**Background**

Sheet-metal shops weld tanks, cabinets and frames by hand, and cannot find enough welders. They want a six-axis laser welding robot arm on a floor stand, with its laser supply beside it.

**Goals**

- Carry 20 kg, centred within 100 mm of the middle of the tool flange, at a reach of 1730 mm from the main axis to the wrist centre.
- Turn the three main axes at 140°/s or more and the wrist axes at 200°/s or more. Repeat within 0.1 mm.
- Weld straight fillets 0.8 m long in one pass, with beads up to 3 mm wide and gaps up to 0.5 mm.
- Let the operator change the optics' protective glass without realigning the beam.

**Constraints**

- Volume is 300 a year. Build cost is under €16,000 without laser source and robot controller.
- The arm weighs at most 320 kg and is sealed to IP54.
- The arm's foot fits existing mounts: four M16 on a 335 mm square, and two 12 mm dowels 260 by 340 mm apart. The stand fits a 1 m circle.
- The tool flange has a 62 mm spigot and eight M4 on 56 mm.
- The laser supply can be moved by hand and fits 800 x 1100 x 1200 mm without hoses. It runs on 380 V, three-phase, at up to 9 kW.
- The laser source is given: 1.5 kW, 40 kg, 19-inch width. Its fibre ends in a QBH plug and must not bend below 200 mm radius when moving.
- An existing six-axis controller stands separately. Stops follow ISO 10218-1. The laser stays dead while the cell is open or the robot is being taught.
- The maker is a mid-sized robot builder with machining, sheet-metal, welding, printing and assembly shops. Foundries, forges, moulders, extruders, gear makers and drive suppliers are within a day's drive.

---

**What a stretched arm asks of each axis**

1. **The worst case is the arm level and straight.** I estimate lower arm, elbow, forearm and wrist at 42, 36, 22 and 5 kg, centred 0.35, 0.84, 1.29 and 1.61 m from the shoulder. The payload sits at 1.79 m. The moment is 9.81 x (14.7 + 30.2 + 28.4 + 8.1 + 35.8) = 1150 N m.

| Axis | Needs | Drive gives, rated / peak |
|---|---|---|
| J1 | turn 182 kg m² | 1078 / 2695 N m: full speed in 0.19 s at peak, the motor's own inertia aside |
| J2 | hold 1150 N m | 1078 / 2695 N m |
| J3 | hold 386 N m | 530 / 1500 N m |
| J4, J5 | hold 44 N m | 76 / 216 and 63 / 137 N m |
| J6 | hold 20 N m | 33 / 73 N m |

2. **J1 and J2 use the same type of drive.** A 3 kW servo turns a 111:1 cycloidal reducer. At 159°/s the motor runs at 2940 of its 3000 rpm. J2's servo needs 1150 / (111 x 0.8) = 13 N m and is rated at 14.3, so I leave out a balancing spring. The reducer's rating is the limit there, 6% short of a continuous hold.

**Where the drives sit**

3. **J3's drive rides on the elbow.** A parallel link from the turret would keep 14.8 kg off the arm and save 14.8 x 9.81 x 0.76 = 110 N m at J2. It also adds pivots and has dead points, and J3 is to swing through 230°.

4. **The wrist's servos sit at the forearm's root.** Each 60 mm servo is 125 mm long, so it would not fit across the 108 mm fork even without its reducer. Toothed belts over 385 and 450 mm drive strain-wave reducers instead, and a bevel pair turns the last axis. J5 therefore drags J6 slightly, and the controller corrects it.

5. **Cables loop round J1 and pass through J4.** A hollow J1 reducer would need an offset motor and another gear stage. The cost aim favours a centre-driven unit, with the harness rolling round the base's column. J4 is hollow, and a fixed guard tube keeps the wrist's leads off its spinning shaft.

**Links for 300 arms a year**

6. **The links are sand castings.** Milling them from solid wastes most of each block, and metal dies for deeply cored shapes cost too much to spread over 300 sets. Sand cores give hollow links with cable room. The process asks for 1.5° draft and mostly 3 mm of stock on machined faces. Each reducer's seats are bored in one set-up.

7. **Iron below the elbow, aluminium above.** Turret and lower arm are ductile iron because J2's stop blow, an estimated 100 kN, lands on both. Elbow, forearm and wrist are A356, which spares J2. The lower arm's waist is about 144 x 96 mm with 8 mm walls. With its rounded corners the section modulus is near 100,000 mm³, so J2's peak torque gives about 27 MPa. The stop blow, about 20 kN m by that estimate, gives up to 200 MPa, against a yield of 250 MPa for the common 400 grade. Blow, castability and stiffness set the wall.

8. **Reducers hold by friction.** At J1 and J2, twelve M10 screws at about 45 kN, friction 0.15 and 64 mm mean radius carry 5.2 kN m against the 2.7 kN m peak. No dowels are needed. Pins and gauge notches set the zero positions.

9. **Stops are to absorb overrun at J1 to J3.** J1 at full speed holds ½ x 182 x 2.78² = 0.7 kJ. Three steel cups on each side fold at an estimated 20 kN each and take it in 12 of their 16 mm. The last 4 mm, 0.24 kJ, are left for the motor's rotor and any torque that it still gives. Peak torque alone adds 2695 x 0.016 / 0.219 = 0.2 kJ, so the rotor's share is to be worked out, the cups lengthened to suit and the stop tested. Their 60 kN bends the base's rib to about 80 MPa, which plain cast iron bears. J2 and J3 strike polyurethane, whose stroke is still to be worked out for arm, rotor and motor torque together.

**Getting the beam to the seam**

10. **The laser stays on the floor.** At 40 kg it is twice the payload. The fibre runs in a sleeve that locks at 200 mm radius, clamped on turret and head and sliding in guides between.

11. **The head folds the beam.** In a straight head, receiver and plug would reach 194 mm above the mirror's place, where only 86 mm lies free under the tool plate. The fibre instead enters from the rear, 15° above level, and a mirror turns the beam down.

12. **Wire and a swinging mirror handle poor fit-up.** Filler wire feeds the gap. The spot moves 2.5 mm per degree, so 1.4° covers 3.5 mm, and the 4.8 mm nozzle bore only just passes it: at its upper end, beam and swing take 1.9 + 2.7 = 4.6 mm. That leaves too little for centring errors, so the bore must be widened there. The protective glass lies in a drawer held by four screws, while the lenses stay in place.

**Stand and laser cabinet**

13. **The stand is welded plate.** Its foot measures 870 mm over corners, with six anchors on 790 mm. The robot's seat is milled after welding, because welding warps it. J2's peak torque alone pulls 4 x 2695 / (6 x 0.79) = 2.3 kN on the worst anchor. J2's stop blow, 100 kN at about 0.2 m from its axis, pulls 4 x 20 / (6 x 0.79) = 17 kN, which sizes anchors and foot. The stand takes M16 bonded anchors, set 125 mm deep in a floor of C20/25 concrete or better, at least 200 mm thick and 190 mm from any edge or joint. Even cracked, that concrete holds 7.7 x √20 x 125^1.5 N = 48 kN at each anchor, and the anchor must be approved for 1.5 x 17 = 26 kN in it. The anchors stand outside the walls, so their pull bends the foot plate. Spread at 45° to each side, it stresses a plate of thickness t by 3 x 17,000 / t². At 10 mm that would be 510 MPa, over twice the yield of mild steel, so the foot is 18 mm thick and sees 157 MPa.

14. **The cabinet is laser-cut, bent and welded sheet.** Press tools would not pay at this volume. The chiller stands low, with the laser on a 4 mm shelf above it. Four 100 kg castors carry about 200 kg.

15. **Two safety relays separate stopping from guarding.** The stop relay cuts laser, chiller and drives. The guard relay opens both laser contactors when a door opens or teaching starts, so the robot can be jogged with the laser dead.

**Making**

- Cast and mill: base, turret, lower arm, elbow, forearm, wrist and covers.
- Turn: shafts, tool flange, collars, nozzle parts, crush cups.
- Mill from 6061 block: head blocks and tool plate.
- Laser-cut, and bend where needed: stand plates, cabinet, motor plates.
- Buy: servos, reducers, belts, bevel gears, optics, connectors, chiller, laser.

**Assembly and service**

1. Weld the stand, mill its seat, drill it and press in its dowels.
2. Fit the J1 reducer to the turret, lay the harness round the base's column and bolt the turret to the base from below. Bolt the base to the stand.
3. Add the J2 drive and lower arm, then the J1 servo. The cheek is relieved so that this servo can rise 70 mm and leave the finished robot.
4. Mount the elbow, J4 reducer, forearm and wrist. Tension the belts by their slotted motor plates.
5. Pull in and plug the arm's cables, grease, close the covers, then fit the head.
6. Finish the cabinet and connect fibre, water, gas and wire.

Old J1 grease drains under the base, reached through two hand holes in the stand.

**Check**

- Payload at full reach: missed for a continuous hold, 1150 against 1078 N m. It lies within peak torque for moves. With the roughly 5 kg welding head, J2 holds about 0.9 kN m. For the full 20 kg, J2 needs a larger reducer, rated for at least 1.1 x 1150 = 1265 N m since the masses are estimates, and geared between 111:1 and 128:1 to spare the servo and keep 140°/s. Its seats in turret and lower arm grow with it, the J1 servo must still pass the cheek, and mass and price are to be worked out.
- Reach: met, 150 + 760 + √(200² + 795²) = 1730 mm.
- Speed: met at J1, J3 and the wrist, with 159°/s and at least 240°/s. J2 is geared for 159°/s too, but is to be tested: lifting the stretched payload at 140°/s takes 13 N m at 2590 rpm, a short 3.5 kW from its 3 kW servo.
- Repeatability: to be tested.
- 0.8 m seam: to be tested. Of 0.78 m of free sleeve, a 1 m seam should use about 0.63 m.
- Bead width: spot travel covers it, with 3.5 mm, once the nozzle bore is widened. Gap bridging is to be tested.
- Glass change: met, since lenses and mirror stay clamped while the drawer is out.
- Arm mass: met by estimate, 285 kg as drawn. J2's larger reducer and its seats may add 35 kg at most.
- IP54: to be tested. The lower arm's hub pockets are open, and the only wiring in them is jacketed cable. The vented cabinet is IP20.
- Foot and flange patterns: met, with four M16 on 335 mm, 12 mm dowels 260 by 340 mm apart, a 62 mm spigot and eight M4 on 56 mm. Stand: met, 870 mm of 1 m.
- Cabinet: met, about 718 x 994 x 1090 mm of 800 x 1100 x 1200, and it rolls.
- Supply: met. Laser 5 kW, chiller 3 kW and controls 0.15 kW stay under 9 kW.
- Fibre bend: missed where the sleeve locks, elsewhere to be tested. The sleeve locks at 200 mm, which leaves no margin for a fibre lying loose in it: on the inside of the bend the fibre runs tighter. A 30 mm sleeve must lock at 200 + 15 = 215 mm or more, and its free length is then to be tried again on the seam.
- ISO 10218-1 and laser interlocks: missed for J1's stops, otherwise to be tested. J1 has only fixed stops; the standard's provision for adjustable ones is to be added, and the safety circuits' performance level worked out.
- Cost: not costed, so €16,000 isn't shown until castings, drives and labour are priced. Sand castings, the centre-driven J1 reducer and untooled sheet metal serve it.

Three more limits stay open until the buyer answers. The sleeve does not allow the wrist's full ranges, so this head needs tighter soft limits. J4 to J6 have no hard stops, so they need these or safety-rated limits in the controller, lest an overrun tear the leads. The stops of J1 to J3 are renewed after a crash.

I have yet to draw the stronger J2 reducer, the wider-locking sleeve, the wider nozzle bore, the longer J1 cups and the provision for J1's adjustable stops into the model below. The reducer holds up only the 20 kg rating; the other changes and the tests of stops and laser interlocks hold up any release for welding.

design.py (build123d, millimetres) builds the pieces and their assembly, and ends with product, the parts list, where each made piece names the folder of its shop programs. Its other words: bodies: what moves as one, the first standing still; joins: how the copies of a body hold; joints: a tree, each at 0 in the pose drawn; stops: copies that meet at the end of a range; couples: gears, screws, belts and cables; cables: drawn only; order: each copy with the way it comes from, and how far; show: about six seconds of the product at work; stands: false if it is held, hung or bolted down; mounted: what a wall, door or bench holds; beside: lies by the product; yearly: how many are made in a year; spec: the ratings, loads, sizes and flows of such a product; drives: what moves each axis; tools: tool points with their payload. Part 1 of 6:

FILE: design.py
"""Six-axis laser welding robot, 20 kg at 1730 mm, on its pedestal beside its laser cabinet.

In every link's own frame the robot faces -x, the servos stand out toward -y and the lower arm lies at +y.
Outlines are lists of corners (u, v, radius); half sections are lists of (radius, height, corner radius).
"""
import math
from collections import namedtuple
from functools import cache

from build123d import *


# ---------------------------------------------------------------- axes
SHOULDER_X, SHOULDER_Z = -150, 505
ARM_LENGTH = 760
ELBOW_OFFSET = 200
FOREARM_LENGTH = 795
FLANGE_Z = -114
POSE = {"J1": -10, "J2": -1, "J3": -4, "J4": 0, "J5": -86, "J6": 0}  # from: arm upright, forearm and flange axis level
LIMITS = {"J1": (-167, 167), "J2": (-140, 85), "J3": (-80, 150), "J4": (-190, 190), "J5": (-130, 105), "J6": (-210, 210)}  # J2 back, J3 and J5 up are positive
J2_AT, J3_AT, J4_AT = (SHOULDER_X, SHOULDER_Z), (0, ARM_LENGTH), (0, ELBOW_OFFSET)
OVERRUN = {"J1": 0.5, "J2": 2, "J3": 2}  # from each limit to its hard stop
# Mastering: with every axis at 0 and J5 at J5_MASTER, a pin passes two reamed holes across each of J1, J2, J3 and J5,
# and a gauge blade lies in two notches across J4 and across J6.
ZERO_PIN, J5_MASTER = 6, 20

# ---------------------------------------------------------------- workshop sizes
STOCK = 3  # on the machined faces of castings
DRAFT_ANGLE = 1.5
DRAFT = math.tan(math.radians(DRAFT_ANGLE))
PLAY = 0.04  # taken off spigots and slip fits
TIGHT = 0.01  # of a shaft in its bearing; the outer rings slide in H7 bores
LEAD_IN = 0.5
EDGE_BREAK = 0.3  # of cut edges: laser-cut metal blanks are brushed to it on both sides before they are bent, welded or coated; it is not drawn
DOWEL_FLOAT = 0.5  # the room beyond a dowel's tip, and to each end of its slot
MOUTH_DEPTH, MOUTH_ANGLE = 1.6, 30  # the lead-in of a bore that an O-ring or a bearing enters
PITCH = {3: 0.5, 4: 0.7, 5: 0.8, 6: 1, 8: 1.25, 10: 1.5, 12: 1.75, 16: 2}
CLEAR = {3: 3.4, 4: 4.5, 5: 5.5, 6: 6.6, 8: 9, 10: 11, 16: 18}
DRILL_POINT = 140

# Machined features. A piece lists them by the side that the tool comes from; top and floor are the piece's own coordinates.
Flat = namedtuple("Flat", "name corners top floor")
Swath = namedtuple("Swath", "name corners top floor")
Seat = namedtuple("Seat", "name d top floor at cored fit", defaults=((0, 0), 0, False))
BackFace = namedtuple("BackFace", "name d top floor at through")
LineBore = namedtuple("LineBore", "name d top floor at", defaults=((0, 0),))  # finishes seats whose fit is "in line", in one clamping
Mouth = namedtuple("Mouth", "name d level at behind", defaults=((0, 0), False))
Land = namedtuple("Land", "name d width top floor")
Bevel = namedtuple("Bevel", "name line top floor")
Pocket = namedtuple("Pocket", "name corners top floor fit", defaults=(False,))
Slots = namedtuple("Slots", "name lines width top floor")
Drilled = namedtuple("Drilled", "name points d top floor through", defaults=(True,))
Reamed = namedtuple("Reamed", "name points d top floor through spare", defaults=(True, 1))
Tapped = namedtuple("Tapped", "name points d top floor through pitch", defaults=(False, None))
Sunk = namedtuple("Sunk", "name points d top floor")
Fold = namedtuple("Fold", "axis path thickness radius")  # bent sheet, lying to the left of its path


def polar(r, angle, at=(0, 0)):
    return at[0] + r * math.cos(math.radians(angle)), at[1] + r * math.sin(math.radians(angle))


def ring(pcd, count, start=0, at=(0, 0)):
    return [polar(pcd / 2, start + 360 * k / count, at) for k in range(count)]


def grid(us, vs):
    return [(u, v) for u in us for v in vs]


def oblong(u0, u1, v0, v1, r=0):
    return [(u0, v0, r), (u1, v0, r), (u1, v1, r), (u0, v1, r)]


def centred(w, h, r=0, at=(0, 0)):
    return oblong(at[0] - w / 2, at[0] + w / 2, at[1] - h / 2, at[1] + h / 2, r)


def shifted(points, at, flip=1):
    return [(at[0] + flip * p[0], at[1] + p[1], *p[2:]) for p in points]


def both_sides(half):
    """Closes an outline that is symmetric about v = 0."""
    return half + [(p[0], -p[1], *p[2:]) for p in half[::-1]]


def swung(corners, angle, at=(0, 0)):
    """Turns an outline about its origin, and moves that to at."""
    return [(*polar(c[1], angle + 90, polar(c[0], angle, at)), *c[2:]) for c in corners]


def dowel_slot(at, d, top, floor):
    """Of two dowels in a row along v, the second slips into a slot, which takes up the error in their distance"""
    return Pocket("dowel slot", centred(d, d + 2 * DOWEL_FLOAT, d / 2, at), top, floor, True)


def zero_notch(r, angle, top, floor, at=(0, 0)):
    return Pocket("zero notch", swung(oblong(r, r + 10, -ZERO_PIN / 2, ZERO_PIN / 2, 2.1), angle, at), top, floor)


# ---------------------------------------------------------------- bought drives
Servo = namedtuple("Servo", "side spigot pcd screw shaft reach key flange frame brake shield cap cap_d")
SERVO_130 = Servo(130, 110, 145, 8, 22, 55, 6, 14, 135, 42, 8, 28, 82)
SERVO_110 = Servo(110, 95, 130, 8, 19, 45, 6, 12, 100, 30, 6, 26, 66)
SERVO_60 = Servo(60, 50, 70, 5, 14, 30, 5, 7, 76, 27, 5, 22, 44)

# Reducers: heights count from the output face toward the motor.
Cycloid = namedtuple("Cycloid", "od body output front flange seat case length wall motor pcd screw group servo")
CYCLOID_110 = Cycloid(244, 206, 182, 6, 22, 44, 60, 76, 80, 95, 226, 10, ((50, 0), (69, -16), (69, 0), (69, 16)), SERVO_130)
CYCLOID_60 = Cycloid(186, 154, 132, 6, 18, 36, 50, 62, 66, 80, 170, 8, ((46, -23), (46, 0), (46, 23)), SERVO_110)
CARRIER_SCREW, CARRIER_PILOT, INPUT_GRIP = 10, 4, 27  # grip: of the screw that draws the input gear onto the servo's shaft
Wave = namedtuple("Wave", "od body output front flange seat length cup pcd count screw out_pcd out_count out_screw shaft end")
WAVE_32 = Wave(147, 115, 97, 4, 14, 25, 57.5, 82, 132, 12, 5, 72, 12, 5, 44, 64.5)
WAVE_25 = Wave(107, 86, 63, 4, 26, 36, 37, 62, 96, 8, 5, 42, 8, 6, 14, 58)
WAVE_20 = Wave(90, 66, 54, 1, 1, 26, 44, 50, 79, 8, 4, 32, 6, 5, 10, 91)
WAVE_PILOT = 3
WAVE_BORE, WAVE_HUB, WAVE_HUB_BOLTS = 36, 54, ring(45, 6)  # the hollow input of size 32
BELT_PITCH, BELT_WIDTH, BELT_LAND, BELT_BACK = 5, 9, 0.57, 1.2  # HTD 5M
SMALL_TEETH, LARGE_TEETH = 20, 40
PULLEY_HUB, PULLEY_LENGTH, PULLEY_GAP = 7, 20, 10  # gap: from a servo's flange to the hub
BELT_MID = (PULLEY_HUB + PULLEY_LENGTH) / 2
J4_CENTRES, J5_CENTRES, J6_CENTRES = 124, 385, 450
MITRE_MODULE, MITRE_TEETH, MITRE_FACE, MITRE_BACK, MITRE_SCREW_Z = 1.5, 20, 7, 28, 23
SERVO_RING_Z = 3.5  # the O-ring on the spigot of the larger servos
SERVO_SEALS = {SERVO_130: (22, 35, 7), SERVO_110: (19, 32, 6)}  # a lip seal in their spigot keeps the reducer's grease from winding and brake
# Hard stops are struck square and backed by a casting or a let-in block; their stroke ends short of their screws' heads, and they are renewed after a crash.
#   J3: a polyurethane pad of 17 cm3, at 9 J a cm3 and 28 kN, in 11 of its 19 of stroke.
BUFFER_D, BUFFER_H, BUFFER_FLOOR, BUFFER_SCREW = 50, 25, 3, 8
CUP_D, CUP_BORE, CUP_H, CUP_FLOOR, CUP_PLACES = 16, 12.5, 22, 2, grid((-19, 0, 19), (0,))
PAD_L, PAD_W, PAD_T, PAD_FLOOR, PAD_HOLES = 32, 24, 25, 2, grid((-10, 10), (0,))
CARRIER_RING, CARRIER_RING_ROOM = 60, 1.5  # an O-ring of cord 2 keeps the grease from the carrier's screws
PLUG_D = 10  # grease plugs, M10 x 1


def case_bolts(unit, at=(0, 0)):
    return ring(unit.pcd, 12, 15, at)


def carrier_bolts(unit, start, at=(0, 0)):
    return [polar(r, start + 120 * k + a, at) for k in range(3) for r, a in unit.group]


def servo_bolts(servo, at=(0, 0), start=45):
    return ring(servo.pcd, 4, start, at)


def wave_bolts(unit, at=(0, 0)):
    return ring(unit.pcd, unit.count, 180 / unit.count, at)


def output_bolts(unit):
    return ring(unit.out_pcd, unit.out_count)


# ---------------------------------------------------------------- pedestal
PEDESTAL_H = 225
FOOT_R, FOOT_T, FOOT_HOLE = 435, 18, 420  # its anchors pull outside the walls and bend it
TOP_R, TOP_T, TOP_HOLE = 350, 16, 200
TOP_SEAT_W, TOP_STOCK = 400, 2  # the robot's seat is milled flat across a thicker plate after welding
TOP_TOOLING = grid((-120, 120), (-230, 230))  # holes that hold it on the gantry
WALL_IN, WALL_T = 260, 10
WALL_W, WALL_H = 2 * WALL_IN * math.tan(math.radians(30)), PEDESTAL_H - TOP_T - FOOT_T
GUSSET = [(0, 0), (85, 0), (85, 8), (6, 122), (0, 122)]
# The far wall has a hand hole on each side of its gusset, to J1's grease drain under the base
SERVICE_TURN, SERVICE_HOLES = 120, [centred(110, 140, 30, (x, WALL_H / 2)) for x in (-75, 75)]
WALL_TURNS = [SERVICE_TURN + 60 * k for k in range(1, 7)]
ANCHORS = ring(790, 6)

# ---------------------------------------------------------------- base
BASE_BOLTS = grid((-167.5, 167.5), (-167.5, 167.5))
BASE_DOWELS, BASE_DOWEL, DOWEL_SUNK = [(130, 170), (-130, -170)], (12, 24), 10
# The second dowel is a diamond pin. Its lands lie across the line to the first, so that it takes up the error in their distance
DIAMOND_SHANK, DIAMOND_HEAD, DIAMOND_LAND, DIAMOND_WAIST, DIAMOND_TURN = 12.02, 11.92, 2, 9, math.degrees(math.atan2(*BASE_DOWELS[0][::-1]))
BASE_PLATE, BASE_T, BASE_PARTING = oblong(-192.5, 227.5, -192.5, 192.5, 8), 25, 20
SPOT = 2  # depth of spot faces
BASE_SPOT = BASE_T - 2 * SPOT
DRUM_R, DRUM_H, DRUM_WALL = 182, 169, 9
BASE_FLOOR, FLOOR_FILLET = 18, 12  # the floor takes the arm's whole moment from the column to the drum
SOLE_RELIEF, SOLE_RELIEF_HALF = 4, 75  # the base stands on its four corners
BASE_DRAIN, DRAIN_PLUG_L, BASE_EARTH = (148, 0), 8, (207, 173)
J1_FACE, COLUMN_R, COLUMN_ROOM_R, COLUMN_UNDER = 108, 110, 95, 86  # the column that carries the J1 reducer
BOX_END, BOX_TOP = 342, 148
BOX_PLAN = both_sides([(120, -122, 0), (200, -122, 20), (232, -161, 15), (BOX_END + 2 * STOCK, -161, 3)])
BOX_ROOM = both_sides([(125, -112, 0), (204, -112, 20), (236, -151, 10), (BOX_END - 14, -151, 6)])
BOX_MID = (BASE_PARTING + BOX_TOP) / 2
BOX_MOUTH = centred(284, 94, 8, (0, BOX_MID))
BOX_SCREWS = grid((-150, -50, 50, 150), (BOX_MID - 55, BOX_MID + 55))
RIB_SPAN, RIB_FLARE, RIB_TOP, J1_PAD_R, J1_ZERO = (190, 257), 3.5, 168, 219, (236, 0)  # the J1 stop, a rib with radial flanks on the connector box
RIB_ROOF = BOX_TOP - 24  # the box's roof is thicker under it
TOOLING_D, BASE_TOOLING, TOOLING_POCKET = 6.8, grid((-174, 174), (-135, 135)), 7  # holes that hold the casting on the mill
BOX_FACE = oblong(BOX_END, BOX_END + 22, -175, 175, 10.5)
BASE_JIG = {"+Z": [Drilled("tooling holes", BASE_TOOLING, TOOLING_D, BASE_T, TOOLING_POCKET)]}
BASE_CUTS = {
    "-Z": [Flat("sole", BASE_PLATE, -STOCK, 0),
           Pocket("lower half of the connector face", BOX_FACE, BASE_PARTING - 1, BOX_MID + 1),
           Seat("seat of the carrier screws", 160, COLUMN_UNDER - STOCK, COLUMN_UNDER),
           Drilled("anchor holes", BASE_BOLTS, CLEAR[16], 0, BASE_T),
           Tapped("drain", [BASE_DRAIN], PLUG_D, SOLE_RELIEF, BASE_FLOOR, True, 1),
           Reamed("dowel holes", BASE_DOWELS, BASE_DOWEL[0], 0, 15, False)],
    "+Z": [Seat("column top", 2 * COLUMN_R + 6, J1_FACE + CARRIER_PILOT + STOCK, J1_FACE + CARRIER_PILOT),
           Seat("carrier pilot", CYCLOID_110.output, J1_FACE + CARRIER_PILOT, J1_FACE, fit=True),
           Seat("O-ring seat", CARRIER_RING + 4, J1_FACE, J1_FACE - CARRIER_RING_ROOM),
           *[Seat("spot face", 34, BASE_T, BASE_SPOT, p) for p in BASE_BOLTS],
           Pocket("upper half of the connector face", BOX_FACE, BOX_TOP + 1, BOX_MID),
           Seat("earth point", 24, BASE_T, BASE_T - SPOT, BASE_EARTH),
           Drilled("carrier screws", carrier_bolts(CYCLOID_110, 180), CLEAR[CARRIER_SCREW], J1_FACE, COLUMN_UNDER),
           Tapped("grease drain", [(0, 0)], PLUG_D, J1_FACE, COLUMN_UNDER, True, 1),
           Tapped("earth point", [BASE_EARTH], 8, BASE_T - SPOT, BASE_T - 15),
           Reamed("J1 zero hole", [J1_ZERO], ZERO_PIN, RIB_TOP, RIB_TOP - 10, False)]}
BASE_LAST = {"+X": [Tapped("plate screws", BOX_SCREWS, 5, BOX_END, BOX_END - 9)]}

# The connector plate lies in (y, z) about the middle of the box
PANEL_T, LUG_T = 5, 1
# Heavy-duty bulkhead housings of two sizes, so that their plugs can't be swapped: 16 B has a cut-out of 35 x 86 and holes 32 x 103, 10 B has 35 x 65 and 32 x 83
Socket = namedtuple("Socket", "at cut holes")
POWER_SOCKET, ENCODER_SOCKET = SOCKETS = Socket((-120, 0), (35, 86), grid((-16, 16), (-51.5, 51.5))), Socket((-58, 0), (35, 65), grid((-16, 16), (-41.5, 41.5)))
SOCKET_SCREWS = [p for socket in SOCKETS for p in shifted(socket.holes, socket.at)]
USER_SOCKET, EARTH_AT = (118, 0), (-18, -30)
BOARD_AT, BOARD_SIZE, BOARD_T, BOARD_HOLES, BOARD_LIFT = (42, 20), (80, 44), 1.6, grid((-35, 35), (-17, 17)), 10
BATTERY_AT, BATTERY_HOLES = (42, -26), [(-36, 0), (36, 0)]

# ---------------------------------------------------------------- turret
DISC_R, DISC_UNDER, TUB_FLOOR, TUB_RIM, TUB_WALL = 248, 172, 194, 287, 9
J1_SEAT, J1_WALL, J1_MOTOR = (J1_FACE + h for h in (CYCLOID_110.seat, CYCLOID_110.wall, CYCLOID_110.motor))
J2_FACE = 120
J2_SEAT, J2_WALL, J2_MOTOR = (J2_FACE - h for h in (CYCLOID_110.seat, CYCLOID_110.wall, CYCLOID_110.motor))
CHEEK_R, GREASE_ROOM_R = 128, 92
CHEEK_BOSS = [(89, 1), (91, -9, 2), (102, -9, 4), (108, 1)]  # a raised ring round the J2 servo, from the cheek's face
TUB_R, J1_LUG_HALF = 210, 28
SHROUD = [(185, 210, 210), (245, 213, 210), (305, 226, 209), (365, 247, 206), (425, 265, 202), (485, 274, 198), (545, 268, 194)]  # z, reach to the front, half width
SHROUD_RIM = [(-230, 180, 0), (-230, TUB_RIM - 6, 0), (-196, TUB_RIM + 2, 30), (-150, 345, 200), (-30, 490, 200), (32, 538, 0), (45, 538, 0), (66, 402, 0), (74, 338, 10), (112, 338, 12), (115, TUB_RIM - 6, 0), (230, TUB_RIM - 8, 0), (230, 180, 0)]
CHEEK_NECK = [(-290, 190, 0), (-93, 190, 0), (-93, 385, 40), (-60, 440, 0), (-290, 480, 0)]
# The cheek is relieved toward the J1 servo, which must rise this far to draw its gear from the reducer: (distance from the J1 axis, z)
J1_LIFT, CHEEK_RELIEF = 70, [(20, 370), (68, 370), (68, 454, 6), (46, 472, 10), (44, 484, 6), (20, 508)]
SPOOL_PADS, SPOOL_FACE, SPOOL_HOLES = (-30, 72), -218, (218, 268)
SLEEVE_PAD, SLEEVE_TURN = (60, 244), 80  # (y, z) at the tub's rear, for the process sleeve's clip
SEAL_FACE, SEAL_LAND = DISC_UNDER - 1, (173, 188)  # a V-ring on the drum's rim runs on this face
TUB_DRAINS = [polar(194, angle) for angle in (-90, 150)]  # outside the V-ring
J2_ZERO, ZERO_EAR = (78, 116), 20  # about the J2 axis, in an ear behind the cheek
# J2's buffers meet the lower arm's flanks: forward on the lug at the turret's front, backward on a post in the tub.
Strike = namedtuple("Strike", "x z lean")  # the place on the arm, and the flank's taper there
J2_STRIKES, J2_STOP_Y = (Strike(-86, 215, 8), Strike(99, 135, 9)), 158


def j2_stop(strike, limit):
    """The middle of a buffer's seat on the turret, and the angle of the buffer's axis."""
    turn = -limit - math.copysign(OVERRUN["J2"], limit)
    angle = turn + (180 + strike.lean if strike.x > 0 else -strike.lean)
    return polar(-BUFFER_H, angle, swung([strike[:2]], turn, J2_AT)[0]), angle


J2_STOPS = [j2_stop(*pair) for pair in zip(J2_STRIKES, LIMITS["J2"])]
FRONT_SEAT, REAR_SEAT = (swung([(0, BUFFER_D / 2 + 3, 3), (0, -BUFFER_D / 2 - 3, 3)], angle, seat) for seat, angle in J2_STOPS)
TURRET_LUG = [(-80, 222), (-205, 222, 8), *FRONT_SEAT, (-80, 280)]
STOP_POST = [(-20, TUB_FLOOR - 4), *REAR_SEAT, (42, TUB_FLOOR - 4)]
TURRET_LUG_Y = (J2_STOP_Y - BUFFER_D / 2, J2_STOP_Y + BUFFER_D / 2)
HARNESS_ANGLE, HARNESS_HOLE_D = -18, 40
HARNESS_HOLE = polar(150, HARNESS_ANGLE)
HARNESS_LOOP_Z = BASE_FLOOR + 53  # the middle of its rolling loop in the base
Lead = namedtuple("Lead", "d way r lift")  # its place in the grommet, and the radius and layer in which it loops round the base's column
HARNESS = {"arm power": Lead(12, (11.5, -2), 161, 0), "J2 power": Lead(10, (3.5, -12), 149, 0), "J1 power": Lead(10, (-7.5, -10), 138, 0), "arm encoders": Lead(10, (-12.5, 0.5), 127, 0),
           "user": Lead(8, (7, 10.5), 156, 12), "J2 encoder": Lead(7, (0, 1), 146, 12), "J1 encoder": Lead(7, (-4, 11), 136, 12)}
J1_FILL, J1_VENT, J2_FILL = polar(79, -45), polar(79, -135), polar(79, 90, J2_AT)  # J1's grease goes in above the reducer and pushes the old out below it; the vent lets the air go
# The arm's trunk is plugged in on the tub's floor, at a heavy-duty surface housing of size 10 B with holes 82 x 40
TRUNK_SOCKET_R, TRUNK_SOCKET_TURN, TRUNK_SOCKET_HOLES = 145, -48, grid((-41, 41), (-20, 20))
TRUNK_SOCKET_PLAN, TRUNK_SOCKET_H, TRUNK_HOOD_H, TRUNK_GLAND_H, HOOD_PIN_D, HOOD_PIN_Z = (73, 43), 54, 52, 24, 6, 8
TRUNK_ENTRIES = {"arm power": (13, 42), "user": (0, 42), "arm encoders": (-12, 42)}  # (y, z) in its end wall
# A perforated plate for cable ties stands before the J1 servo
TIE_PLATE, TIE_PLATE_HALF, TIE_PLATE_R, TIE_PLATE_ANGLE = Fold("X", [(0, 186), (0, 0), (28, 0)], 2, 2), 32, 124, -150
TIE_PLATE_EYES, TIE_PLATE_SCREWS = grid((-20, 0, 20), range(116, 171, 18)), grid((-20, 20), (17,))
TURRET_JIG = {"-Y": [Tapped("spool bracket holes", grid(SPOOL_PADS, SPOOL_HOLES), 8, SPOOL_FACE, SPOOL_FACE + 35, True)]}
BUFFER_HOLE, SLEEVE_HOLE = Tapped("buffer screw", [(0, 0)], BUFFER_SCREW, 0, -15), Tapped("clip screw", [(0, 0)], 6, 0, -12)
TURRET_CUTS = {
    "-Z": [Seat("J1 case face", 262, J1_SEAT - STOCK, J1_SEAT, cored=190),
           Seat("J1 case pilot", CYCLOID_110.body, J1_SEAT, J1_SEAT + 18, cored=2 * GREASE_ROOM_R, fit=True),
           Seat("J1 servo pilot", SERVO_130.spigot, J1_WALL, J1_MOTOR + STOCK + 1, cored=102, fit=True),
           BackFace("J1 servo face", 176, J1_MOTOR + 8, J1_MOTOR, (0, 0), SERVO_130.spigot),
           Mouth("J1 servo pilot", SERVO_130.spigot, J1_MOTOR, behind=True),
           Land("V-ring face", sum(SEAL_LAND), 20, SEAL_FACE - STOCK, SEAL_FACE),
           Drilled("tub drains", TUB_DRAINS, 7, DISC_UNDER, TUB_FLOOR + 3),
           Reamed("J1 zero hole", [J1_ZERO], ZERO_PIN, DISC_UNDER, TUB_FLOOR),
           Seat("harness hole", HARNESS_HOLE_D, DISC_UNDER - 4, TUB_FLOOR + 1, HARNESS_HOLE),
           Tapped("J1 case screws", case_bolts(CYCLOID_110), 10, J1_SEAT, J1_SEAT + 21),
           Tapped("J1 servo screws", servo_bolts(SERVO_130, start=0), 8, J1_WALL, J1_MOTOR, True),
           Tapped("J1 grease inlet and vent", [J1_FILL, J1_VENT], PLUG_D, J1_WALL, J1_MOTOR, True, 1),
           Tapped("trunk socket screws", swung(shifted(TRUNK_SOCKET_HOLES, (0, TRUNK_SOCKET_R)), TRUNK_SOCKET_TURN), 5, DISC_UNDER - 4, TUB_FLOOR, True),
           Tapped("tie plate screws", swung(shifted(TIE_PLATE_SCREWS, (0, TIE_PLATE_R)), TIE_PLATE_ANGLE - 90), 5, DISC_UNDER, TUB_FLOOR, True)],
    "+Y": [Seat("J2 case face", 260, J2_SEAT + STOCK, J2_SEAT, J2_AT, 190),
           Seat("J2 case pilot", CYCLOID_110.body, J2_SEAT, J2_SEAT - 18, J2_AT, 2 * GREASE_ROOM_R, True),
           Seat("J2 servo pilot", SERVO_130.spigot, J2_WALL, J2_MOTOR - STOCK - 1, J2_AT, 102, True),
           BackFace("J2 servo face", 176, J2_MOTOR - 8, J2_MOTOR, J2_AT, SERVO_130.spigot),
           Mouth("J2 servo pilot", SERVO_130.spigot, J2_MOTOR, J2_AT, True),
           Tapped("J2 case screws", case_bolts(CYCLOID_110, J2_AT), 10, J2_SEAT, J2_SEAT - 21),
           Drilled("vents of the case screws", [p for p in case_bolts(CYCLOID_110, J2_AT) if p[0] > -235 and p[1] > 450 or p[0] > -100], 7, J2_SEAT, J2_MOTOR - STOCK),
           Tapped("J2 servo screws", servo_bolts(SERVO_130, J2_AT), 8, J2_WALL, J2_MOTOR, True),
           Tapped("J2 grease inlet", [J2_FILL], PLUG_D, J2_WALL, J2_MOTOR, True, 1),
           Reamed("J2 zero hole", shifted([J2_ZERO], J2_AT), ZERO_PIN, J2_SEAT - 2, J2_SEAT - 2 - ZERO_EAR)]}

# ---------------------------------------------------------------- lower arm
J3_FACE = 82
ARM_ROWS = [(25, 118, 180, 112), (105, 118, 202, 104), (185, 121, 218, 91), (265, 127, 226, 80), (345, 129, 226, 74), (425, 125, 221, 72),
            (505, 114, 209, 73), (585, 96, 191, 77), (665, 82, 168, 81), (745, 80, 144, 82)]  # z, inner y, outer y, half width
ARM_WALL, ARM_ROOM = 8, (66, 712)
Hub = namedtuple("Hub", "at r face outer pocket floor unit start")
ARM_HUBS = [Hub((0, 0), 118, J2_FACE, 186, 86, J2_FACE + 22, CYCLOID_110, -90), Hub(J3_AT, 86, J3_FACE, 150, 62, J3_FACE + 22, CYCLOID_60, 90)]
ARM_LUG_Z, ARM_LUG_Y, ARM_LUG_BLEND = 165, J3_FACE - CARRIER_PILOT, 14
FLANK_RIB = [(110, 100), (82, 120, 20), (67, 235, 20), (80, 262)]  # thickens the wall where the J2 buffers strike
# The J3 stop block is let into a boss under the elbow, and has a pad on each flank.
STOP_ARM, STOP_BLOCK, STOP_BLOCK_H, STOP_BLOCK_SUNK, STOP_PAD_Z = 114, (40, 40), 31, 4, 19
STOP_AT, STOP_BOSS_Y, STOP_SCREWS, STOP_SCREW_SEAT = (0, ARM_LENGTH - STOP_ARM), J3_FACE - CARRIER_PILOT, [(-10, 0), (10, 0)], 23
STOP_BLOCK_PLAN = centred(*STOP_BLOCK, 4.5)
STOP_BLOCK_CUTS = {"+Z": [Drilled("screws", STOP_SCREWS, CLEAR[8], STOP_BLOCK_H, 0), Sunk("their heads", STOP_SCREWS, 14, STOP_BLOCK_H, STOP_SCREW_SEAT)], "-Z": []}
STOP_BLOCK_JIG = {side: [Tapped("pad screws", shifted(PAD_HOLES, (0, STOP_PAD_Z)), 4, s * STOP_BLOCK[0] / 2, s * (STOP_BLOCK[0] / 2 - 7))] for side, s in (("+X", 1), ("-X", -1))}
J3_ZERO = (58, -92)  # about the J3 axis, in a lug under the elbow's drum
CLIP_BOSSES, CLIP_Y, CLIP_PAD = [(0, 250), (0, 410)], 229, 96
GUIDE_AT = (20, CLIP_BOSSES[1][1])
TRUNK_D, TRUNK_CLIP_REACH, TRUNK_CLIP_SCREWS = 18, 17, [(-10, 55), (-10, ARM_LENGTH - 39)]
TRUNK_CLIP_TURNS = (-30, 0)  # the lower clip looks toward the trunk's plug, so that the loop between them keeps a radius of four diameters over J2's range
ARM_TOOLING = grid((-12, 12), (ARM_LUG_Z,)) + grid((-40, 40), (660,))  # holes that hold the casting on the mill
ARM_JIG = {"-Y": [Drilled("tooling holes", ARM_TOOLING, TOOLING_D, ARM_LUG_Y, 132)], "+Y": [Drilled("tooling holes", ARM_TOOLING, TOOLING_D, 218, 152)]}
ARM_PADS = {"+Y": [Pocket("clip pad", centred(CLIP_PAD + 8, 32, 5, p), CLIP_Y + STOCK, CLIP_Y) for p in CLIP_BOSSES]}
ARM_CUTS = {
    "-Y": [cut for h in ARM_HUBS for cut in (
        Seat("hub face", 2 * h.r + 2, h.face - CARRIER_PILOT - 2 * STOCK, h.face - CARRIER_PILOT, h.at),
        Seat("carrier pilot", h.unit.output, h.face - CARRIER_PILOT, h.face, h.at, fit=True),
        Seat("O-ring seat", CARRIER_RING + 4, h.face, h.face + CARRIER_RING_ROOM, h.at),
        Drilled("carrier screws", carrier_bolts(h.unit, h.start, h.at), CLEAR[CARRIER_SCREW], h.face, h.floor + STOCK),
        Tapped("grease drain", [h.at], PLUG_D, h.face, h.floor + STOCK, True, 1))]
    + [Pocket("stop boss", centred(STOP_BLOCK[0] + 28, STOP_BLOCK[1] + 28, 6.5, STOP_AT), STOP_BOSS_Y - STOCK, STOP_BOSS_Y),
       Pocket("stop block's pocket", centred(STOP_BLOCK[0] + 0.1, STOP_BLOCK[1] + 0.4, 4.2, STOP_AT), STOP_BOSS_Y, STOP_BOSS_Y + STOP_BLOCK_SUNK),
       Reamed("J2 zero hole", [J2_ZERO], ZERO_PIN, J2_FACE - 1, J2_FACE + 11),
       Reamed("J3 zero hole", shifted([J3_ZERO], J3_AT), ZERO_PIN, J3_FACE, J3_FACE + 12)],
    "+Y": [*[Seat("seat of the carrier screws", 2 * h.pocket - 12, h.floor + STOCK + 1, h.floor, h.at) for h in ARM_HUBS],
           *[Tapped("trunk clip screw", [p], 6, h.floor, h.floor - 12) for h, p in zip(ARM_HUBS, TRUNK_CLIP_SCREWS)],
           Tapped("guide screw", [GUIDE_AT], 6, CLIP_Y, CLIP_Y - 12)]}
ARM_LAST = {"-Y": [Tapped("stop block screws", shifted(STOP_SCREWS, STOP_AT), 8, STOP_BOSS_Y + STOP_BLOCK_SUNK, STOP_BOSS_Y + 18, True)]}

# ---------------------------------------------------------------- elbow housing
J3_SEAT, J3_WALL, J3_MOTOR = (J3_FACE - h for h in (CYCLOID_60.seat, CYCLOID_60.wall, CYCLOID_60.motor))
ELBOW_R, ELBOW_RIM, ELBOW_RECESS_R = 98, -52, 87
J4_FACE = -278
J4_SEAT, BARREL_FRONT, BARREL_R = J4_FACE + WAVE_32.seat, J4_FACE + 5, 78
CASE_FRONT, CASE_FLOOR, CASE_RIM = -108, -95, -70  # the J4 belt case
J4_MOTOR_AT = (-J4_CENTRES, ELBOW_OFFSET)
BELT_CASE = shifted(both_sides([(-177, -57, 40), (62, -64, 58)]), J4_AT)
BELT_ROOM = shifted(oblong(-164, 45, -45, 45, 11), J4_AT)
BELT_COVER_SCREWS = shifted([(-170.5, 0), (-80, -50.5), (-80, 50.5), (0, -53), (0, 53), (53, 0)], J4_AT)
BELT_COVER_H, BELT_COVER_SEAT = 17, 8
J4_WINDOW, J4_PLATE, J4_PLATE_SLOTS = (65, 62), centred(74, 88, 11), grid((-13, 13), (-37, 37))  # the plate laps its window at both ends of its slots
J4_BEARING, J4_BEARING_X = (35, 47, 7), CASE_FLOOR - 8
NECK = [(-40, -95, 30), (-262, 127, 30), (-262, 215, 24), (-98, 215, 24), (-98, 94, 12), (30, 94, 24), (30, -40, 24)]
NECK_ROOM = [(-112, 14, 10), (-205, 105, 15), (-205, 175, 8), (-114, 175, 8)]
NECK_NEAR, NECK_FAR = -48, 43
PORT_AT, PORT_R, PORT_Y, PORT_BORE = (-134, 64), 33, -52, 36
PORT_T, PORT_SCREWS, GROMMET_HOLE = 3, ring(52, 4, 45), 25
FEEDER_RIBS, FEEDER_HOLES, FEEDER_TOP = (-205, -135), (-40, 40), 288
CABLE_BOX = [(-244, 272, 32), (-244, 128, 40), (-186, 66, 34), (-110, 140, 40), (-110, 272, 32)]
CABLE_WINDOW = [(-207, 250, 12), (-207, 128, 12), (-182, 102, 12), (-130, 154, 12), (-130, 250, 12)]
CABLE_BOX_Y, CABLE_BOX_H, CABLE_BOX_FLANGE, CABLE_BOX_RIM, CABLE_BOX_WALL = 84, 96, 4, 11, 5
CABLE_BOX_SCREWS = [(-177, 266), (-238, 235), (-238, 150), (-116, 235), (-116, 162), (-185, 86)]
BOX_TRUNK, BOX_LEADS = (144, 180), (144, 224)  # (y, z) of the holes in its rear wall
BOX_FACE_Y = CABLE_BOX_Y + CABLE_BOX_H
# Under the cable box a plate carries a socket for each lead of J3 to J6 and one for the user's cores; the trunk fans out to their plugs
Connector = namedtuple("Connector", "w h ways places")
CONNECTOR_ROWS = dict(zip((3, 4, 5, 6), range(164, 231, 22)))
CONNECTORS = {"Motor": Connector(21, 15, 6, grid((-192,), CONNECTOR_ROWS.values())), "Signal": Connector(14, 14, 9, grid((-170,), CONNECTOR_ROWS.values())), "Spare": Connector(35, 11, 16, [(-182, 144)])}
SOCKET_BACK, SOCKET_FRONT, PLUG_BACK, LATCH_Z = -14, 14, 28, 11
PLUG_PLATE = [(-223, 150, 3), (-208, 132, 3), (-159, 132, 3), (-159, 244, 3), (-212, 244, 3), (-223, 233, 3)]
PLUG_PLATE_SCREWS = grid((-217,), (158, 226))
BOX_CLIP, BOX_BOSS, GUIDE_TURN = (-154, 202), 12, 35  # the process sleeve's guide is screwed into a boss behind the box's face
# One rib over the drum carries both faces that strike the J3 pads, so that the blow runs along it
STOP_FACE = [(*polar(88, 48), 0), (74, STOP_BLOCK[0] / 2 + PAD_T, 0), (129, STOP_BLOCK[0] / 2 + PAD_T, 1), (124, 54, 5), (*polar(122, 42), 60)]  # from the stop block's middle line
STOP_RIB = [c for s, limit in zip((-1, 1), LIMITS["J3"]) for c in swung([(u, s * v, r) for u, v, r in STOP_FACE], limit + s * OVERRUN["J3"] - 90)[::-s]]
TIE_PAD, TIE_PAD_TOP, TIE_AT, TIE_HOLES = (-48, 22), 101, (-13, -41), [(-22, 0), (22, 0)]  # a strip on top of the drum, to which the J4 leads are tied
TIE_STRIP, TIE_EYE = [(30, 8, 4), (-62, 8, 12), (-112, -46, 5), (-99, -58, 5), (-53, -8, 6), (30, -8, 4)], (-99, -45)
TIE_HOLE = Tapped("tie strip screws", TIE_HOLES, 4, 0, -7.5)
J4_ZERO_R, J4_ZERO_ANGLE = 77, -135
J3_FILL = (0, 64)
ELBOW_TOOLING, ELBOW_TOOLING_SEAT = ring(76, 4, 45, J4_AT), CASE_FLOOR - 6  # holes that hold the casting on the mill
ELBOW_FIRST = {"+X": [Drilled("tooling holes", ELBOW_TOOLING, TOOLING_D, ELBOW_TOOLING_SEAT, CASE_FRONT - 4)]}
ELBOW_JIG = {"+Z": [Tapped("wire feeder holes", grid(FEEDER_RIBS, FEEDER_HOLES), 8, FEEDER_TOP, FEEDER_TOP - 14)]}
ELBOW_CUTS = {
    "+Y": [Flat("cable box face", CABLE_BOX, CABLE_BOX_Y + STOCK, CABLE_BOX_Y),
           Seat("inside of the stop rib", 2 * ELBOW_R + 2, STOP_BOSS_Y, J3_SEAT + STOCK, cored=CYCLOID_60.od),
           Seat("J3 case face", 2 * ELBOW_R + 2, J3_SEAT + STOCK, J3_SEAT, cored=140),
           Seat("J3 case pilot", CYCLOID_60.body, J3_SEAT, J3_SEAT - 16, cored=144, fit=True),
           Seat("J3 servo pilot", SERVO_110.spigot, J3_WALL, J3_MOTOR - STOCK - 1, cored=88, fit=True),
           BackFace("J3 servo face", 156, J3_MOTOR - 8, J3_MOTOR, (0, 0), SERVO_110.spigot),
           Mouth("J3 servo pilot", SERVO_110.spigot, J3_MOTOR, behind=True),
           Tapped("J3 case screws", case_bolts(CYCLOID_60), 8, J3_SEAT, J3_SEAT - 20),
           Reamed("J3 zero hole", [J3_ZERO], ZERO_PIN, J3_SEAT - 10, -6),
           Tapped("J3 servo screws", servo_bolts(SERVO_110), 8, J3_WALL, J3_MOTOR - STOCK, True),
           Tapped("J3 grease inlet", [J3_FILL], PLUG_D, J3_WALL, J3_MOTOR - STOCK, True, 1),
           Tapped("cable box screws", CABLE_BOX_SCREWS, 4, CABLE_BOX_Y, CABLE_BOX_Y - 9),
           Tapped("plug plate screws", PLUG_PLATE_SCREWS, 5, CABLE_BOX_Y, CABLE_BOX_Y - 10)],
    "-Y": [Seat("port face", 2 * PORT_R + 6, PORT_Y - STOCK, PORT_Y, PORT_AT),
           Pocket("way for the belt cover past the stop rib", oblong(-22, 32, 128, 145, 6.5), -7, 34),
           Seat("port", PORT_BORE, PORT_Y, NECK_NEAR + 14, PORT_AT),
           Tapped("port screws", shifted(PORT_SCREWS, PORT_AT), 4, PORT_Y, PORT_Y + 9)],
    "-X": [Seat("collar", 172, BARREL_FRONT - 2 * STOCK, BARREL_FRONT, J4_AT, 138),
           Seat("J4 flange room", WAVE_32.od + 3, BARREL_FRONT, J4_SEAT, J4_AT, 104),
           Seat("J4 pilot", WAVE_32.body, J4_SEAT, J4_SEAT + 41, J4_AT, 106, True),
           Seat("bearing seat", J4_BEARING[1], CASE_FRONT - 4, CASE_FLOOR + STOCK + 1, J4_AT, 34, True),
           zero_notch(J4_ZERO_R, J4_ZERO_ANGLE, BARREL_FRONT, BARREL_FRONT + 8, J4_AT),
           Tapped("J4 flange screws", wave_bolts(WAVE_32, J4_AT), 5, J4_SEAT, J4_SEAT + 11)],
    "+X": [Flat("belt case rim", BELT_CASE, CASE_RIM + 7, CASE_RIM),
           Pocket("belt room", BELT_ROOM, CASE_RIM, CASE_FLOOR),
           Pocket("servo window", centred(*J4_WINDOW, 6, J4_MOTOR_AT), CASE_FLOOR, CASE_FRONT - 1),
           Mouth("bearing seat", J4_BEARING[1], CASE_FLOOR, J4_AT),
           Tapped("servo plate screws", shifted(J4_PLATE_SLOTS, J4_MOTOR_AT), 4, CASE_FLOOR, CASE_FRONT, True),
           Tapped("cover screws", BELT_COVER_SCREWS, 4, CASE_RIM, CASE_RIM - 10)]}
GUARD_D, GUARD_WALL, GUARD_LENGTH, LINER_WALL = 22, 1, 237, 0.5
GUARD_LEAD, GUARD_LEAD_ANGLE = 1.6, 15  # the taper by which the tube enters its O-ring, as ISO 3601-2
LOOP_X, LOOP_R = 65, 45  # the loop of the wrist's leads behind the elbow
J4_PULLEY_X = CASE_FLOOR + PULLEY_GAP
J4_SHAFT_X = J4_FACE + WAVE_32.end
# Turned pieces: steps (diameter, from, to) outside and inside.
Turned = namedtuple("Turned", "outside inside", defaults=((),))
J4_SHAFT_END = J4_PULLEY_X + PULLEY_LENGTH - J4_SHAFT_X
J4_SHAFT = Turned([(60, -3, 6), (37, 6, J4_BEARING_X - J4_SHAFT_X), (35 + TIGHT, J4_BEARING_X - J4_SHAFT_X, CASE_FLOOR - J4_SHAFT_X), (35 - PLAY / 2, CASE_FLOOR - J4_SHAFT_X, J4_SHAFT_END)],
                  [(WAVE_HUB, -3, 0), (24, 0, J4_SHAFT_END)])
Key = namedtuple("Key", "width height length seat hub")  # DIN 6885, with the depths in shaft and hub; the hollow shaft of 35 takes the low form of part 3
GEAR_KEY, PULLEY_KEY, SHAFT_KEY = Key(3, 3, 14, 1.8, 1.4), Key(5, 5, 14, 3, 2.3), Key(10, 6, 22, 3.7, 2.4)
SHAFT_KEY_Z = J4_SHAFT_END - 13


def keyseat(name, key, d, z):
    half = (key.length - key.width) / 2
    return Slots(name, [((0, z - half), (0, z + half))], key.width, d / 2, d / 2 - key.seat)


J4_SHAFT_CUTS = {"-Z": [Drilled("hub screws", WAVE_HUB_BOLTS, CLEAR[4], 0, 6)], "+X": [keyseat("keyseat", SHAFT_KEY, 35, SHAFT_KEY_Z)]}

# ---------------------------------------------------------------- forearm, about the wrist centre
ROOT_SEAT = FOREARM_LENGTH + J4_FACE
ROOT_FACE, ROOT_INSIDE, ROOT_R, ROOT_BORE = ROOT_SEAT + WAVE_PILOT, ROOT_SEAT - 12, 80, 50
# A rubber clamp in the root's bore grips the wrist's leads. Behind it a bush carries the guard tube's free end, on which an O-ring runs
BUSH_SEAT, CLAMP_T, CLAMP_FLANGE, BUSH_RING = 56, 8, 3, 2.6
GUARD_BUSH = Turned([(BUSH_SEAT - 0.4, 0, 3.8), (32, 3.8, 14)], [(GUARD_D + 3.4, 0, BUSH_RING), (GUARD_D + 0.4, BUSH_RING, 14)])
FOREARM_SIDE = [(-64, -79, 63), (320, 2, 220), (420, -30, 90), (514, -26, 20), (514, 127, 58), (230, 111, 600), (-64, 52.5, 63)]
BELLY = [(330, 6, 0), (405, -28, 150), (488, -86, 0), (540, -86, 0), (540, 95, 0), (330, 95, 0)]
FOREARM_HALF, FORK_HALF, FORK_END, TUNNEL_R = 82, 54, 328, 42
CHEEK_POCKET = [(70, -39, 12), (308, 9, 12), (308, 104, 12), (230, 99, 300), (70, 68, 12)]
CHEEK_FLOOR, FOREARM_TOOLING = FORK_HALF + 8, [(95, -14), (95, 52), (270, 22), (270, 82)]  # holes that hold the casting on the mill and are then plugged
SERVO_Z, PLATE_Y, PLATE_T = 79, 68, 5
J5_MOTOR_AT, J6_MOTOR_AT = ((math.sqrt(c ** 2 - SERVO_Z ** 2), SERVO_Z) for c in (J5_CENTRES, J6_CENTRES))
SERVO_WINDOW = oblong(341, 479, SERVO_Z - 31.5, SERVO_Z + 31.5, 8)
PLATE_ROOM = [(318, 24, 7), (502, 24, 7), (502, 90, 7), (480, 112, 7), (340, 112, 7), (318, 92, 7)]
WRIST_PLATE = [(-31, -50, 4), (31, -50, 4), (31, 30, 4), (-31, 30, 4), (-54, 7, 4), (-54, -9, 4)]
WRIST_PLATE_SLOTS = [(-44, 0), (-18, -41), (18, -41)]
J5_PLATE_SCREWS, J6_PLATE_SCREWS = shifted(WRIST_PLATE_SLOTS, J5_MOTOR_AT), shifted(WRIST_PLATE_SLOTS, J6_MOTOR_AT, -1)
LEAD_ROOM, LEAD_ROOM_HALF, TUNNEL_WALL, PLUG_SPAN = oblong(358, 486, 14, 60, 8), 54, 5, (436, 448)
HAND_HOLES = {-1: oblong(359, 406, 16, 56, 7), 1: oblong(416, 468, 16, 56, 7)}  # under the covers, at the plugs of the J5 and the J6 servo
J5_ZERO_R, J5_TAB_Y = 70, -70  # a tab at the near cheek's tip, over the wrist's nose
J5_ZERO = polar(J5_ZERO_R, 180 - J5_MASTER)
J5_FACE = 40
J5_SEAT, WRIST_PULLEY_Y = J5_FACE + WAVE_25.flange, PLATE_Y + PULLEY_GAP
GASKET_T, COVER_H, COVER_CROWN, COVER_WALL, COVER_SEAT = 1, 24, 34, 4, 7
COVER_SCREWS_NEAR = [(-64, 0), (45, 74), (160, 97), (290, 114), (430, 122), (514, 50), (440, -29), (305, -4), (165, -31), (45, -56)]
COVER_JACK = (-56, 15)  # a tapped hole at the cover's tip, to press it off its gasket

# ---------------------------------------------------------------- wrist, flange toward -z
J6_FACE = -102
J6_SEAT = J6_FACE + WAVE_20.seat
TRUNNION_Y, TRUNNION_PILOT, TRUNNION_BOLTS = 50, 54, ring(64, 6)  # trunnion
CROSS_BEARING, PIVOT_BEARING, PIVOT_SEAL = (15, 28, 7), (40, 52, 7), (45, 62, 8)
CROSS_BEARINGS_Y, PIVOT_BEARING_Y, PIVOT_SEAL_Y = (34, 70), 70, 61
TRUNNION = Turned([(40, 34, 42), (TRUNNION_PILOT - PLAY, 42, TRUNNION_Y), (74, TRUNNION_Y, 55), (45, 55, 70), (40 + TIGHT, 70, 77)], [(28, 34, 41), (24, 41, 70), (28, 70, 77)])
TRUNNION_CUTS = {"+Z": [Drilled("flange screws", TRUNNION_BOLTS, CLEAR[4], 55, TRUNNION_Y)]}
# The J5 reducer's bearing locates the wrist; the pivot bearing floats in a plain bore.
PIVOT_SEAT = Turned([(WAVE_25.body - PLAY, PIVOT_SEAL_Y, J5_SEAT), (WAVE_25.od, J5_SEAT, 76), (70, 76, 80)], [(62, PIVOT_SEAL_Y, 69), (52, 69, 80)])
PIVOT_SEAT_CUTS = {"+Z": [Drilled("flange screws", wave_bolts(WAVE_25), CLEAR[5], 76, J5_SEAT), Tapped("jacking holes", ring(WAVE_25.pcd, 2), 5, 76, J5_SEAT, True)]}
GEAR_SHIM = 0.5  # behind the cross shaft's gear, picked to set the backlash
CROSS_SHAFT = Turned([(10 - PLAY / 2, 11, MITRE_BACK + GEAR_SHIM), (18, MITRE_BACK + GEAR_SHIM, 34), (15 + TIGHT, 34, 42), (14.7, 42, 69), (15 + TIGHT, 69, WRIST_PULLEY_Y),
                      (14 - PLAY / 2, WRIST_PULLEY_Y, WRIST_PULLEY_Y + PULLEY_LENGTH)])
MITRE_KEY_Z, PULLEY_KEY_Z = 19.5, WRIST_PULLEY_Y + PULLEY_LENGTH / 2
CROSS_SHAFT_CUTS = {"+X": [keyseat("gear keyseat", GEAR_KEY, 10, MITRE_KEY_Z), keyseat("pulley keyseat", PULLEY_KEY, 14, PULLEY_KEY_Z)]}

WRIST_WALL = J5_FACE - 11
WRIST_PORT, WRIST_PORT_X = (0, 6), 45  # grease goes into the gear room at the front and comes out at the rear
WRIST_CUTS = {
    "-Z": [Seat("J6 face", 106, J6_SEAT - 2 * STOCK, J6_SEAT),
           Seat("J6 pilot", WAVE_20.body, J6_SEAT, J6_SEAT + 19, cored=38, fit=True),
           *[Seat("scallop", 11, J6_SEAT, J6_SEAT + 4, p) for p in ring(103, WAVE_20.count, 180 / WAVE_20.count)],
           zero_notch(45, 180, J6_SEAT, J6_SEAT + 8),
           Tapped("J6 screws", wave_bolts(WAVE_20), 4, J6_SEAT, J6_SEAT + 11)],
    "-Y": [Seat("trunnion face", 84, -TRUNNION_Y - 2 * STOCK, -TRUNNION_Y),
           Seat("trunnion pilot and gear room", TRUNNION_PILOT, -TRUNNION_Y, WRIST_WALL, fit=True),
           Reamed("J5 zero hole", [(0, -J5_ZERO_R)], ZERO_PIN, -TRUNNION_Y, 8 - TRUNNION_Y, False),
           Tapped("trunnion screws", TRUNNION_BOLTS, 4, -TRUNNION_Y, -TRUNNION_Y + 9)],
    "+Y": [Seat("J5 face", 96, J5_FACE + 12, J5_FACE + WAVE_PILOT),
           Seat("J5 pilot", WAVE_25.output, J5_FACE + WAVE_PILOT, J5_FACE, fit=True),
           Drilled("J5 screws", output_bolts(WAVE_25), CLEAR[6], J5_FACE, WRIST_WALL)],
    **{side: [Seat("grease port face", 17, s * (WRIST_PORT_X + 4), s * WRIST_PORT_X, WRIST_PORT), Tapped("grease port", [WRIST_PORT], PLUG_D, s * WRIST_PORT_X, s * 23, True, 1)]
       for side, s in (("-X", -1), ("+X", 1))}}
FLANGE_BOLTS, FLANGE_DOWEL, FLANGE_FLOOR, OUTPUT_RECESS = ring(56, 8, 22.5), (28, 0), J6_FACE - 5, 20
FLANGE = Turned([(62 - PLAY / 2, FLANGE_Z, FLANGE_Z + 6), (68, FLANGE_Z + 6, J6_FACE), (OUTPUT_RECESS - PLAY, J6_FACE, J6_FACE + 2.5)], [(44, FLANGE_Z, FLANGE_FLOOR), (14, FLANGE_FLOOR, J6_FACE + 2.5)])
FLANGE_CUTS = {"-Z": [Tapped("tool screws", FLANGE_BOLTS, 4, FLANGE_Z, J6_FACE, True),
                      Reamed("dowel hole", [FLANGE_DOWEL], 4, FLANGE_Z, FLANGE_Z + 6, False),
                      Drilled("output screws", output_bolts(WAVE_20), CLEAR[5], FLANGE_FLOOR, J6_FACE)]}

# ---------------------------------------------------------------- extension and welding head
ADAPTER_Z, TOOL_PLATE_TOP, TOOL_PLATE_UNDER = FLANGE_Z - 9, -286, -308
EXTENSION_BOLTS, EXTENSION_PILOT, COLLAR_T = ring(74, 6, 30), 40, 10
EXTENSION_DOWEL, TOOL_DOWEL_SUNK = (37, 0), 7
ADAPTER = Turned([(90, ADAPTER_Z, FLANGE_Z + 5)], [(EXTENSION_PILOT, ADAPTER_Z, FLANGE_Z), (62, FLANGE_Z, FLANGE_Z + 5)])
ADAPTER_CUTS = {"-Z": [Drilled("flange screws", FLANGE_BOLTS, CLEAR[4], ADAPTER_Z, FLANGE_Z),
                       Sunk("their heads", FLANGE_BOLTS, 8, ADAPTER_Z, ADAPTER_Z + 4.5),
                       zero_notch(40, 180, ADAPTER_Z, FLANGE_Z + 5),
                       Reamed("dowel hole", [FLANGE_DOWEL], 4, ADAPTER_Z, FLANGE_Z),
                       Reamed("extension's dowel hole", [EXTENSION_DOWEL], 4, ADAPTER_Z, ADAPTER_Z + TOOL_DOWEL_SUNK, False),
                       Tapped("extension screws", EXTENSION_BOLTS, 5, ADAPTER_Z, FLANGE_Z + 5, True)]}
TUBE_D, TUBE_WALL, TUBE_STOP = 50, 3, 6
TUBE_LENGTH = ADAPTER_Z - TOOL_PLATE_TOP - 2 * TUBE_STOP
COLLAR = Turned([(EXTENSION_PILOT - PLAY, -2.5, 0), (88, 0, COLLAR_T)], [(32, -2.5, TUBE_STOP), (TUBE_D + 0.2, TUBE_STOP, COLLAR_T)])
COLLAR_CUTS = {"+Z": [Drilled("screws", EXTENSION_BOLTS, CLEAR[5], COLLAR_T, 0), Reamed("dowel hole", [EXTENSION_DOWEL], 4, COLLAR_T, 0)]}
TOOL_PLATE = both_sides([(-52, -22, 2), (-27, -45, 2), (27, -45, 2), (50, -30, 10), (108, -30, 2)])
BRACKET_SCREWS, BRACKET_DOWELS, POINTER_AT, SPARE_AT = grid((79,), (-12, 12)), grid((79,), (-22, 22)), (-28, -6), (-43, 5)
TOOL_PLATE_CUTS = {
    "+Z": [Seat("extension pilot", EXTENSION_PILOT, TOOL_PLATE_TOP, TOOL_PLATE_TOP - 3, fit=True),
           Tapped("extension screws", EXTENSION_BOLTS, 5, TOOL_PLATE_TOP, TOOL_PLATE_TOP - 12),
           Reamed("extension's dowel hole", [EXTENSION_DOWEL], 4, TOOL_PLATE_TOP, TOOL_PLATE_TOP - TOOL_DOWEL_SUNK, False),
           Drilled("bracket screws", BRACKET_SCREWS, CLEAR[6], TOOL_PLATE_TOP, TOOL_PLATE_UNDER),
           Sunk("their heads", BRACKET_SCREWS, 11, TOOL_PLATE_TOP, TOOL_PLATE_TOP - 8)],
    "-Z": [Tapped("pointer and spare nozzle", [POINTER_AT, SPARE_AT], 8, TOOL_PLATE_UNDER, TOOL_PLATE_UNDER + 12, False, 1),
           dowel_slot(BRACKET_DOWELS[1], 4, TOOL_PLATE_UNDER, TOOL_PLATE_UNDER + TOOL_DOWEL_SUNK + DOWEL_FLOAT),
           Reamed("bracket's dowel hole", BRACKET_DOWELS[:1], 4, TOOL_PLATE_UNDER, TOOL_PLATE_UNDER + TOOL_DOWEL_SUNK + DOWEL_FLOAT, False)],
    "-Y": [Tapped("accessory holes", grid((-16, 16), (-297,)), 5, -45, -39), Tapped("accessory holes", grid((62, 100), (-297,)), 5, -30, -24)],
    "-X": [Tapped("accessory holes", grid((-15, 0, 15), (-292,)), 5, -52, -47)]}
# Bracket and mirror body are drawn about the mirror's middle. The fibre's axis rises from there to the rear; their INLET cuts lie along it.
BEAM_X, BEAM_Z, INLET_TILT, BEAM_BORE, LENS_D = 12, -394, 15, 16, 20
HEAD_SIDE, HEAD_BOLTS, HEAD_DOWELS, HEAD_DOWEL = 38, grid((-14.5, 14.5), (-14.5, 14.5)), grid((0,), (-14.5, 14.5)), (4, 8)
HEAD_DOWEL_ROOM = HEAD_DOWEL[1] / 2 + DOWEL_FLOAT


def on_inlet(distance, aside=0):
    """(x, z) along the fibre's axis, from the mirror."""
    return polar(aside, 90 + INLET_TILT, polar(distance, INLET_TILT))


def inlet_face(distance, z):
    """(x, z) where a face across the fibre's axis reaches that height."""
    return (distance - z * math.sin(math.radians(INLET_TILT))) / math.cos(math.radians(INLET_TILT)), z


def head_dowels(face, inward):
    """Two dowels are pressed into one block of the head, and line up the next by this hole and slot"""
    floor = face + inward * HEAD_DOWEL_ROOM
    return [Reamed("dowel hole", HEAD_DOWELS[:1], HEAD_DOWEL[0], face, floor, False), dowel_slot(HEAD_DOWELS[1], HEAD_DOWEL[0], face, floor)]


BRACKET_FRONT, BRACKET_BACK, BRACKET_HALF, BRACKET_TOP = 76, 98, 28, TOOL_PLATE_UNDER - BEAM_Z
BRACKET = [(*inlet_face(BRACKET_FRONT, BRACKET_TOP), 0), (*on_inlet(BRACKET_FRONT, -23), 2), (*on_inlet(BRACKET_BACK, -23), 2), (*inlet_face(BRACKET_BACK, BRACKET_TOP), 0)]
RECEIVER_L, RECEIVER_PILOT, PLUG_L, PLUG_PORT = 46, 22, 50, 17
# A stay on the bracket's far side clamps the process sleeve and carries the filler wire's pull drive, so that plug and fittings take no pull
STAY_T, STAY_SCREWS, STAY_CLIP, STAY_SPACER = 5, grid(((BRACKET_FRONT + BRACKET_BACK) / 2,), (-4, 26)), (235, -30), 7
STAY = [(78, 34, 5), (78, -14, 5), (215, -39, 20), (245, -39, 8), (245, -19, 8), (122, 14, 20), (98, 34, 5)]
PULL_DRIVE, PULL_DRIVE_AT, PULL_DRIVE_TILT, PULL_DRIVE_HOLES = (70, 34, 40), (188, -17), 15, grid((-12, 12), (0,))
PULL_WIRE_Z, PULL_LEAD_Z, PULL_NOSE = 11, 29, 46
BRACKET_CUTS = {
    "+Y": [Tapped("stay screws", [on_inlet(*p) for p in STAY_SCREWS], 5, BRACKET_HALF, BRACKET_HALF - 12)],
    "-Y": [Tapped("accessory holes", [on_inlet(STAY_SCREWS[0][0], v) for v in (26, 52)], 5, -BRACKET_HALF, 8 - BRACKET_HALF)],
    "+Z": [Tapped("plate screws", shifted(BRACKET_SCREWS, (-BEAM_X, 0)), 6, BRACKET_TOP, BRACKET_TOP - 13),
           Reamed("dowel holes", shifted(BRACKET_DOWELS, (-BEAM_X, 0)), 4, BRACKET_TOP, BRACKET_TOP - TOOL_DOWEL_SUNK, False)]}
BRACKET_INLET = {
    "+X": [Seat("receiver pilot", RECEIVER_PILOT, BRACKET_BACK, BRACKET_BACK - 4, fit=True), Tapped("fibre receiver", [(0, 0)], 20, BRACKET_BACK - 4, BRACKET_FRONT, True, 1),
           Drilled("head screws", HEAD_BOLTS, CLEAR[4], BRACKET_BACK, BRACKET_FRONT), Reamed("dowel holes", HEAD_DOWELS, HEAD_DOWEL[0], BRACKET_BACK, BRACKET_FRONT)]}
LENS_T, WINDOW_T, LENS_RING = 3, 2, 1.6  # ring: the room of an O-ring of cord 2 that presses the glass home
COLLIMATING_F, FOCUSING_F, LENS_CLEAR, SILICA = 60, 150, 15, 1.45  # silica: its refractive index at 1080 nm
FIBRE_END = BRACKET_BACK + 7.6  # where the receiver holds it


def lens_crown(focal):
    """The radius of a plano-convex lens and its thickness in the middle."""
    radius = (SILICA - 1) * focal
    return radius, LENS_T + radius - math.sqrt(radius ** 2 - (LENS_CLEAR / 2) ** 2)
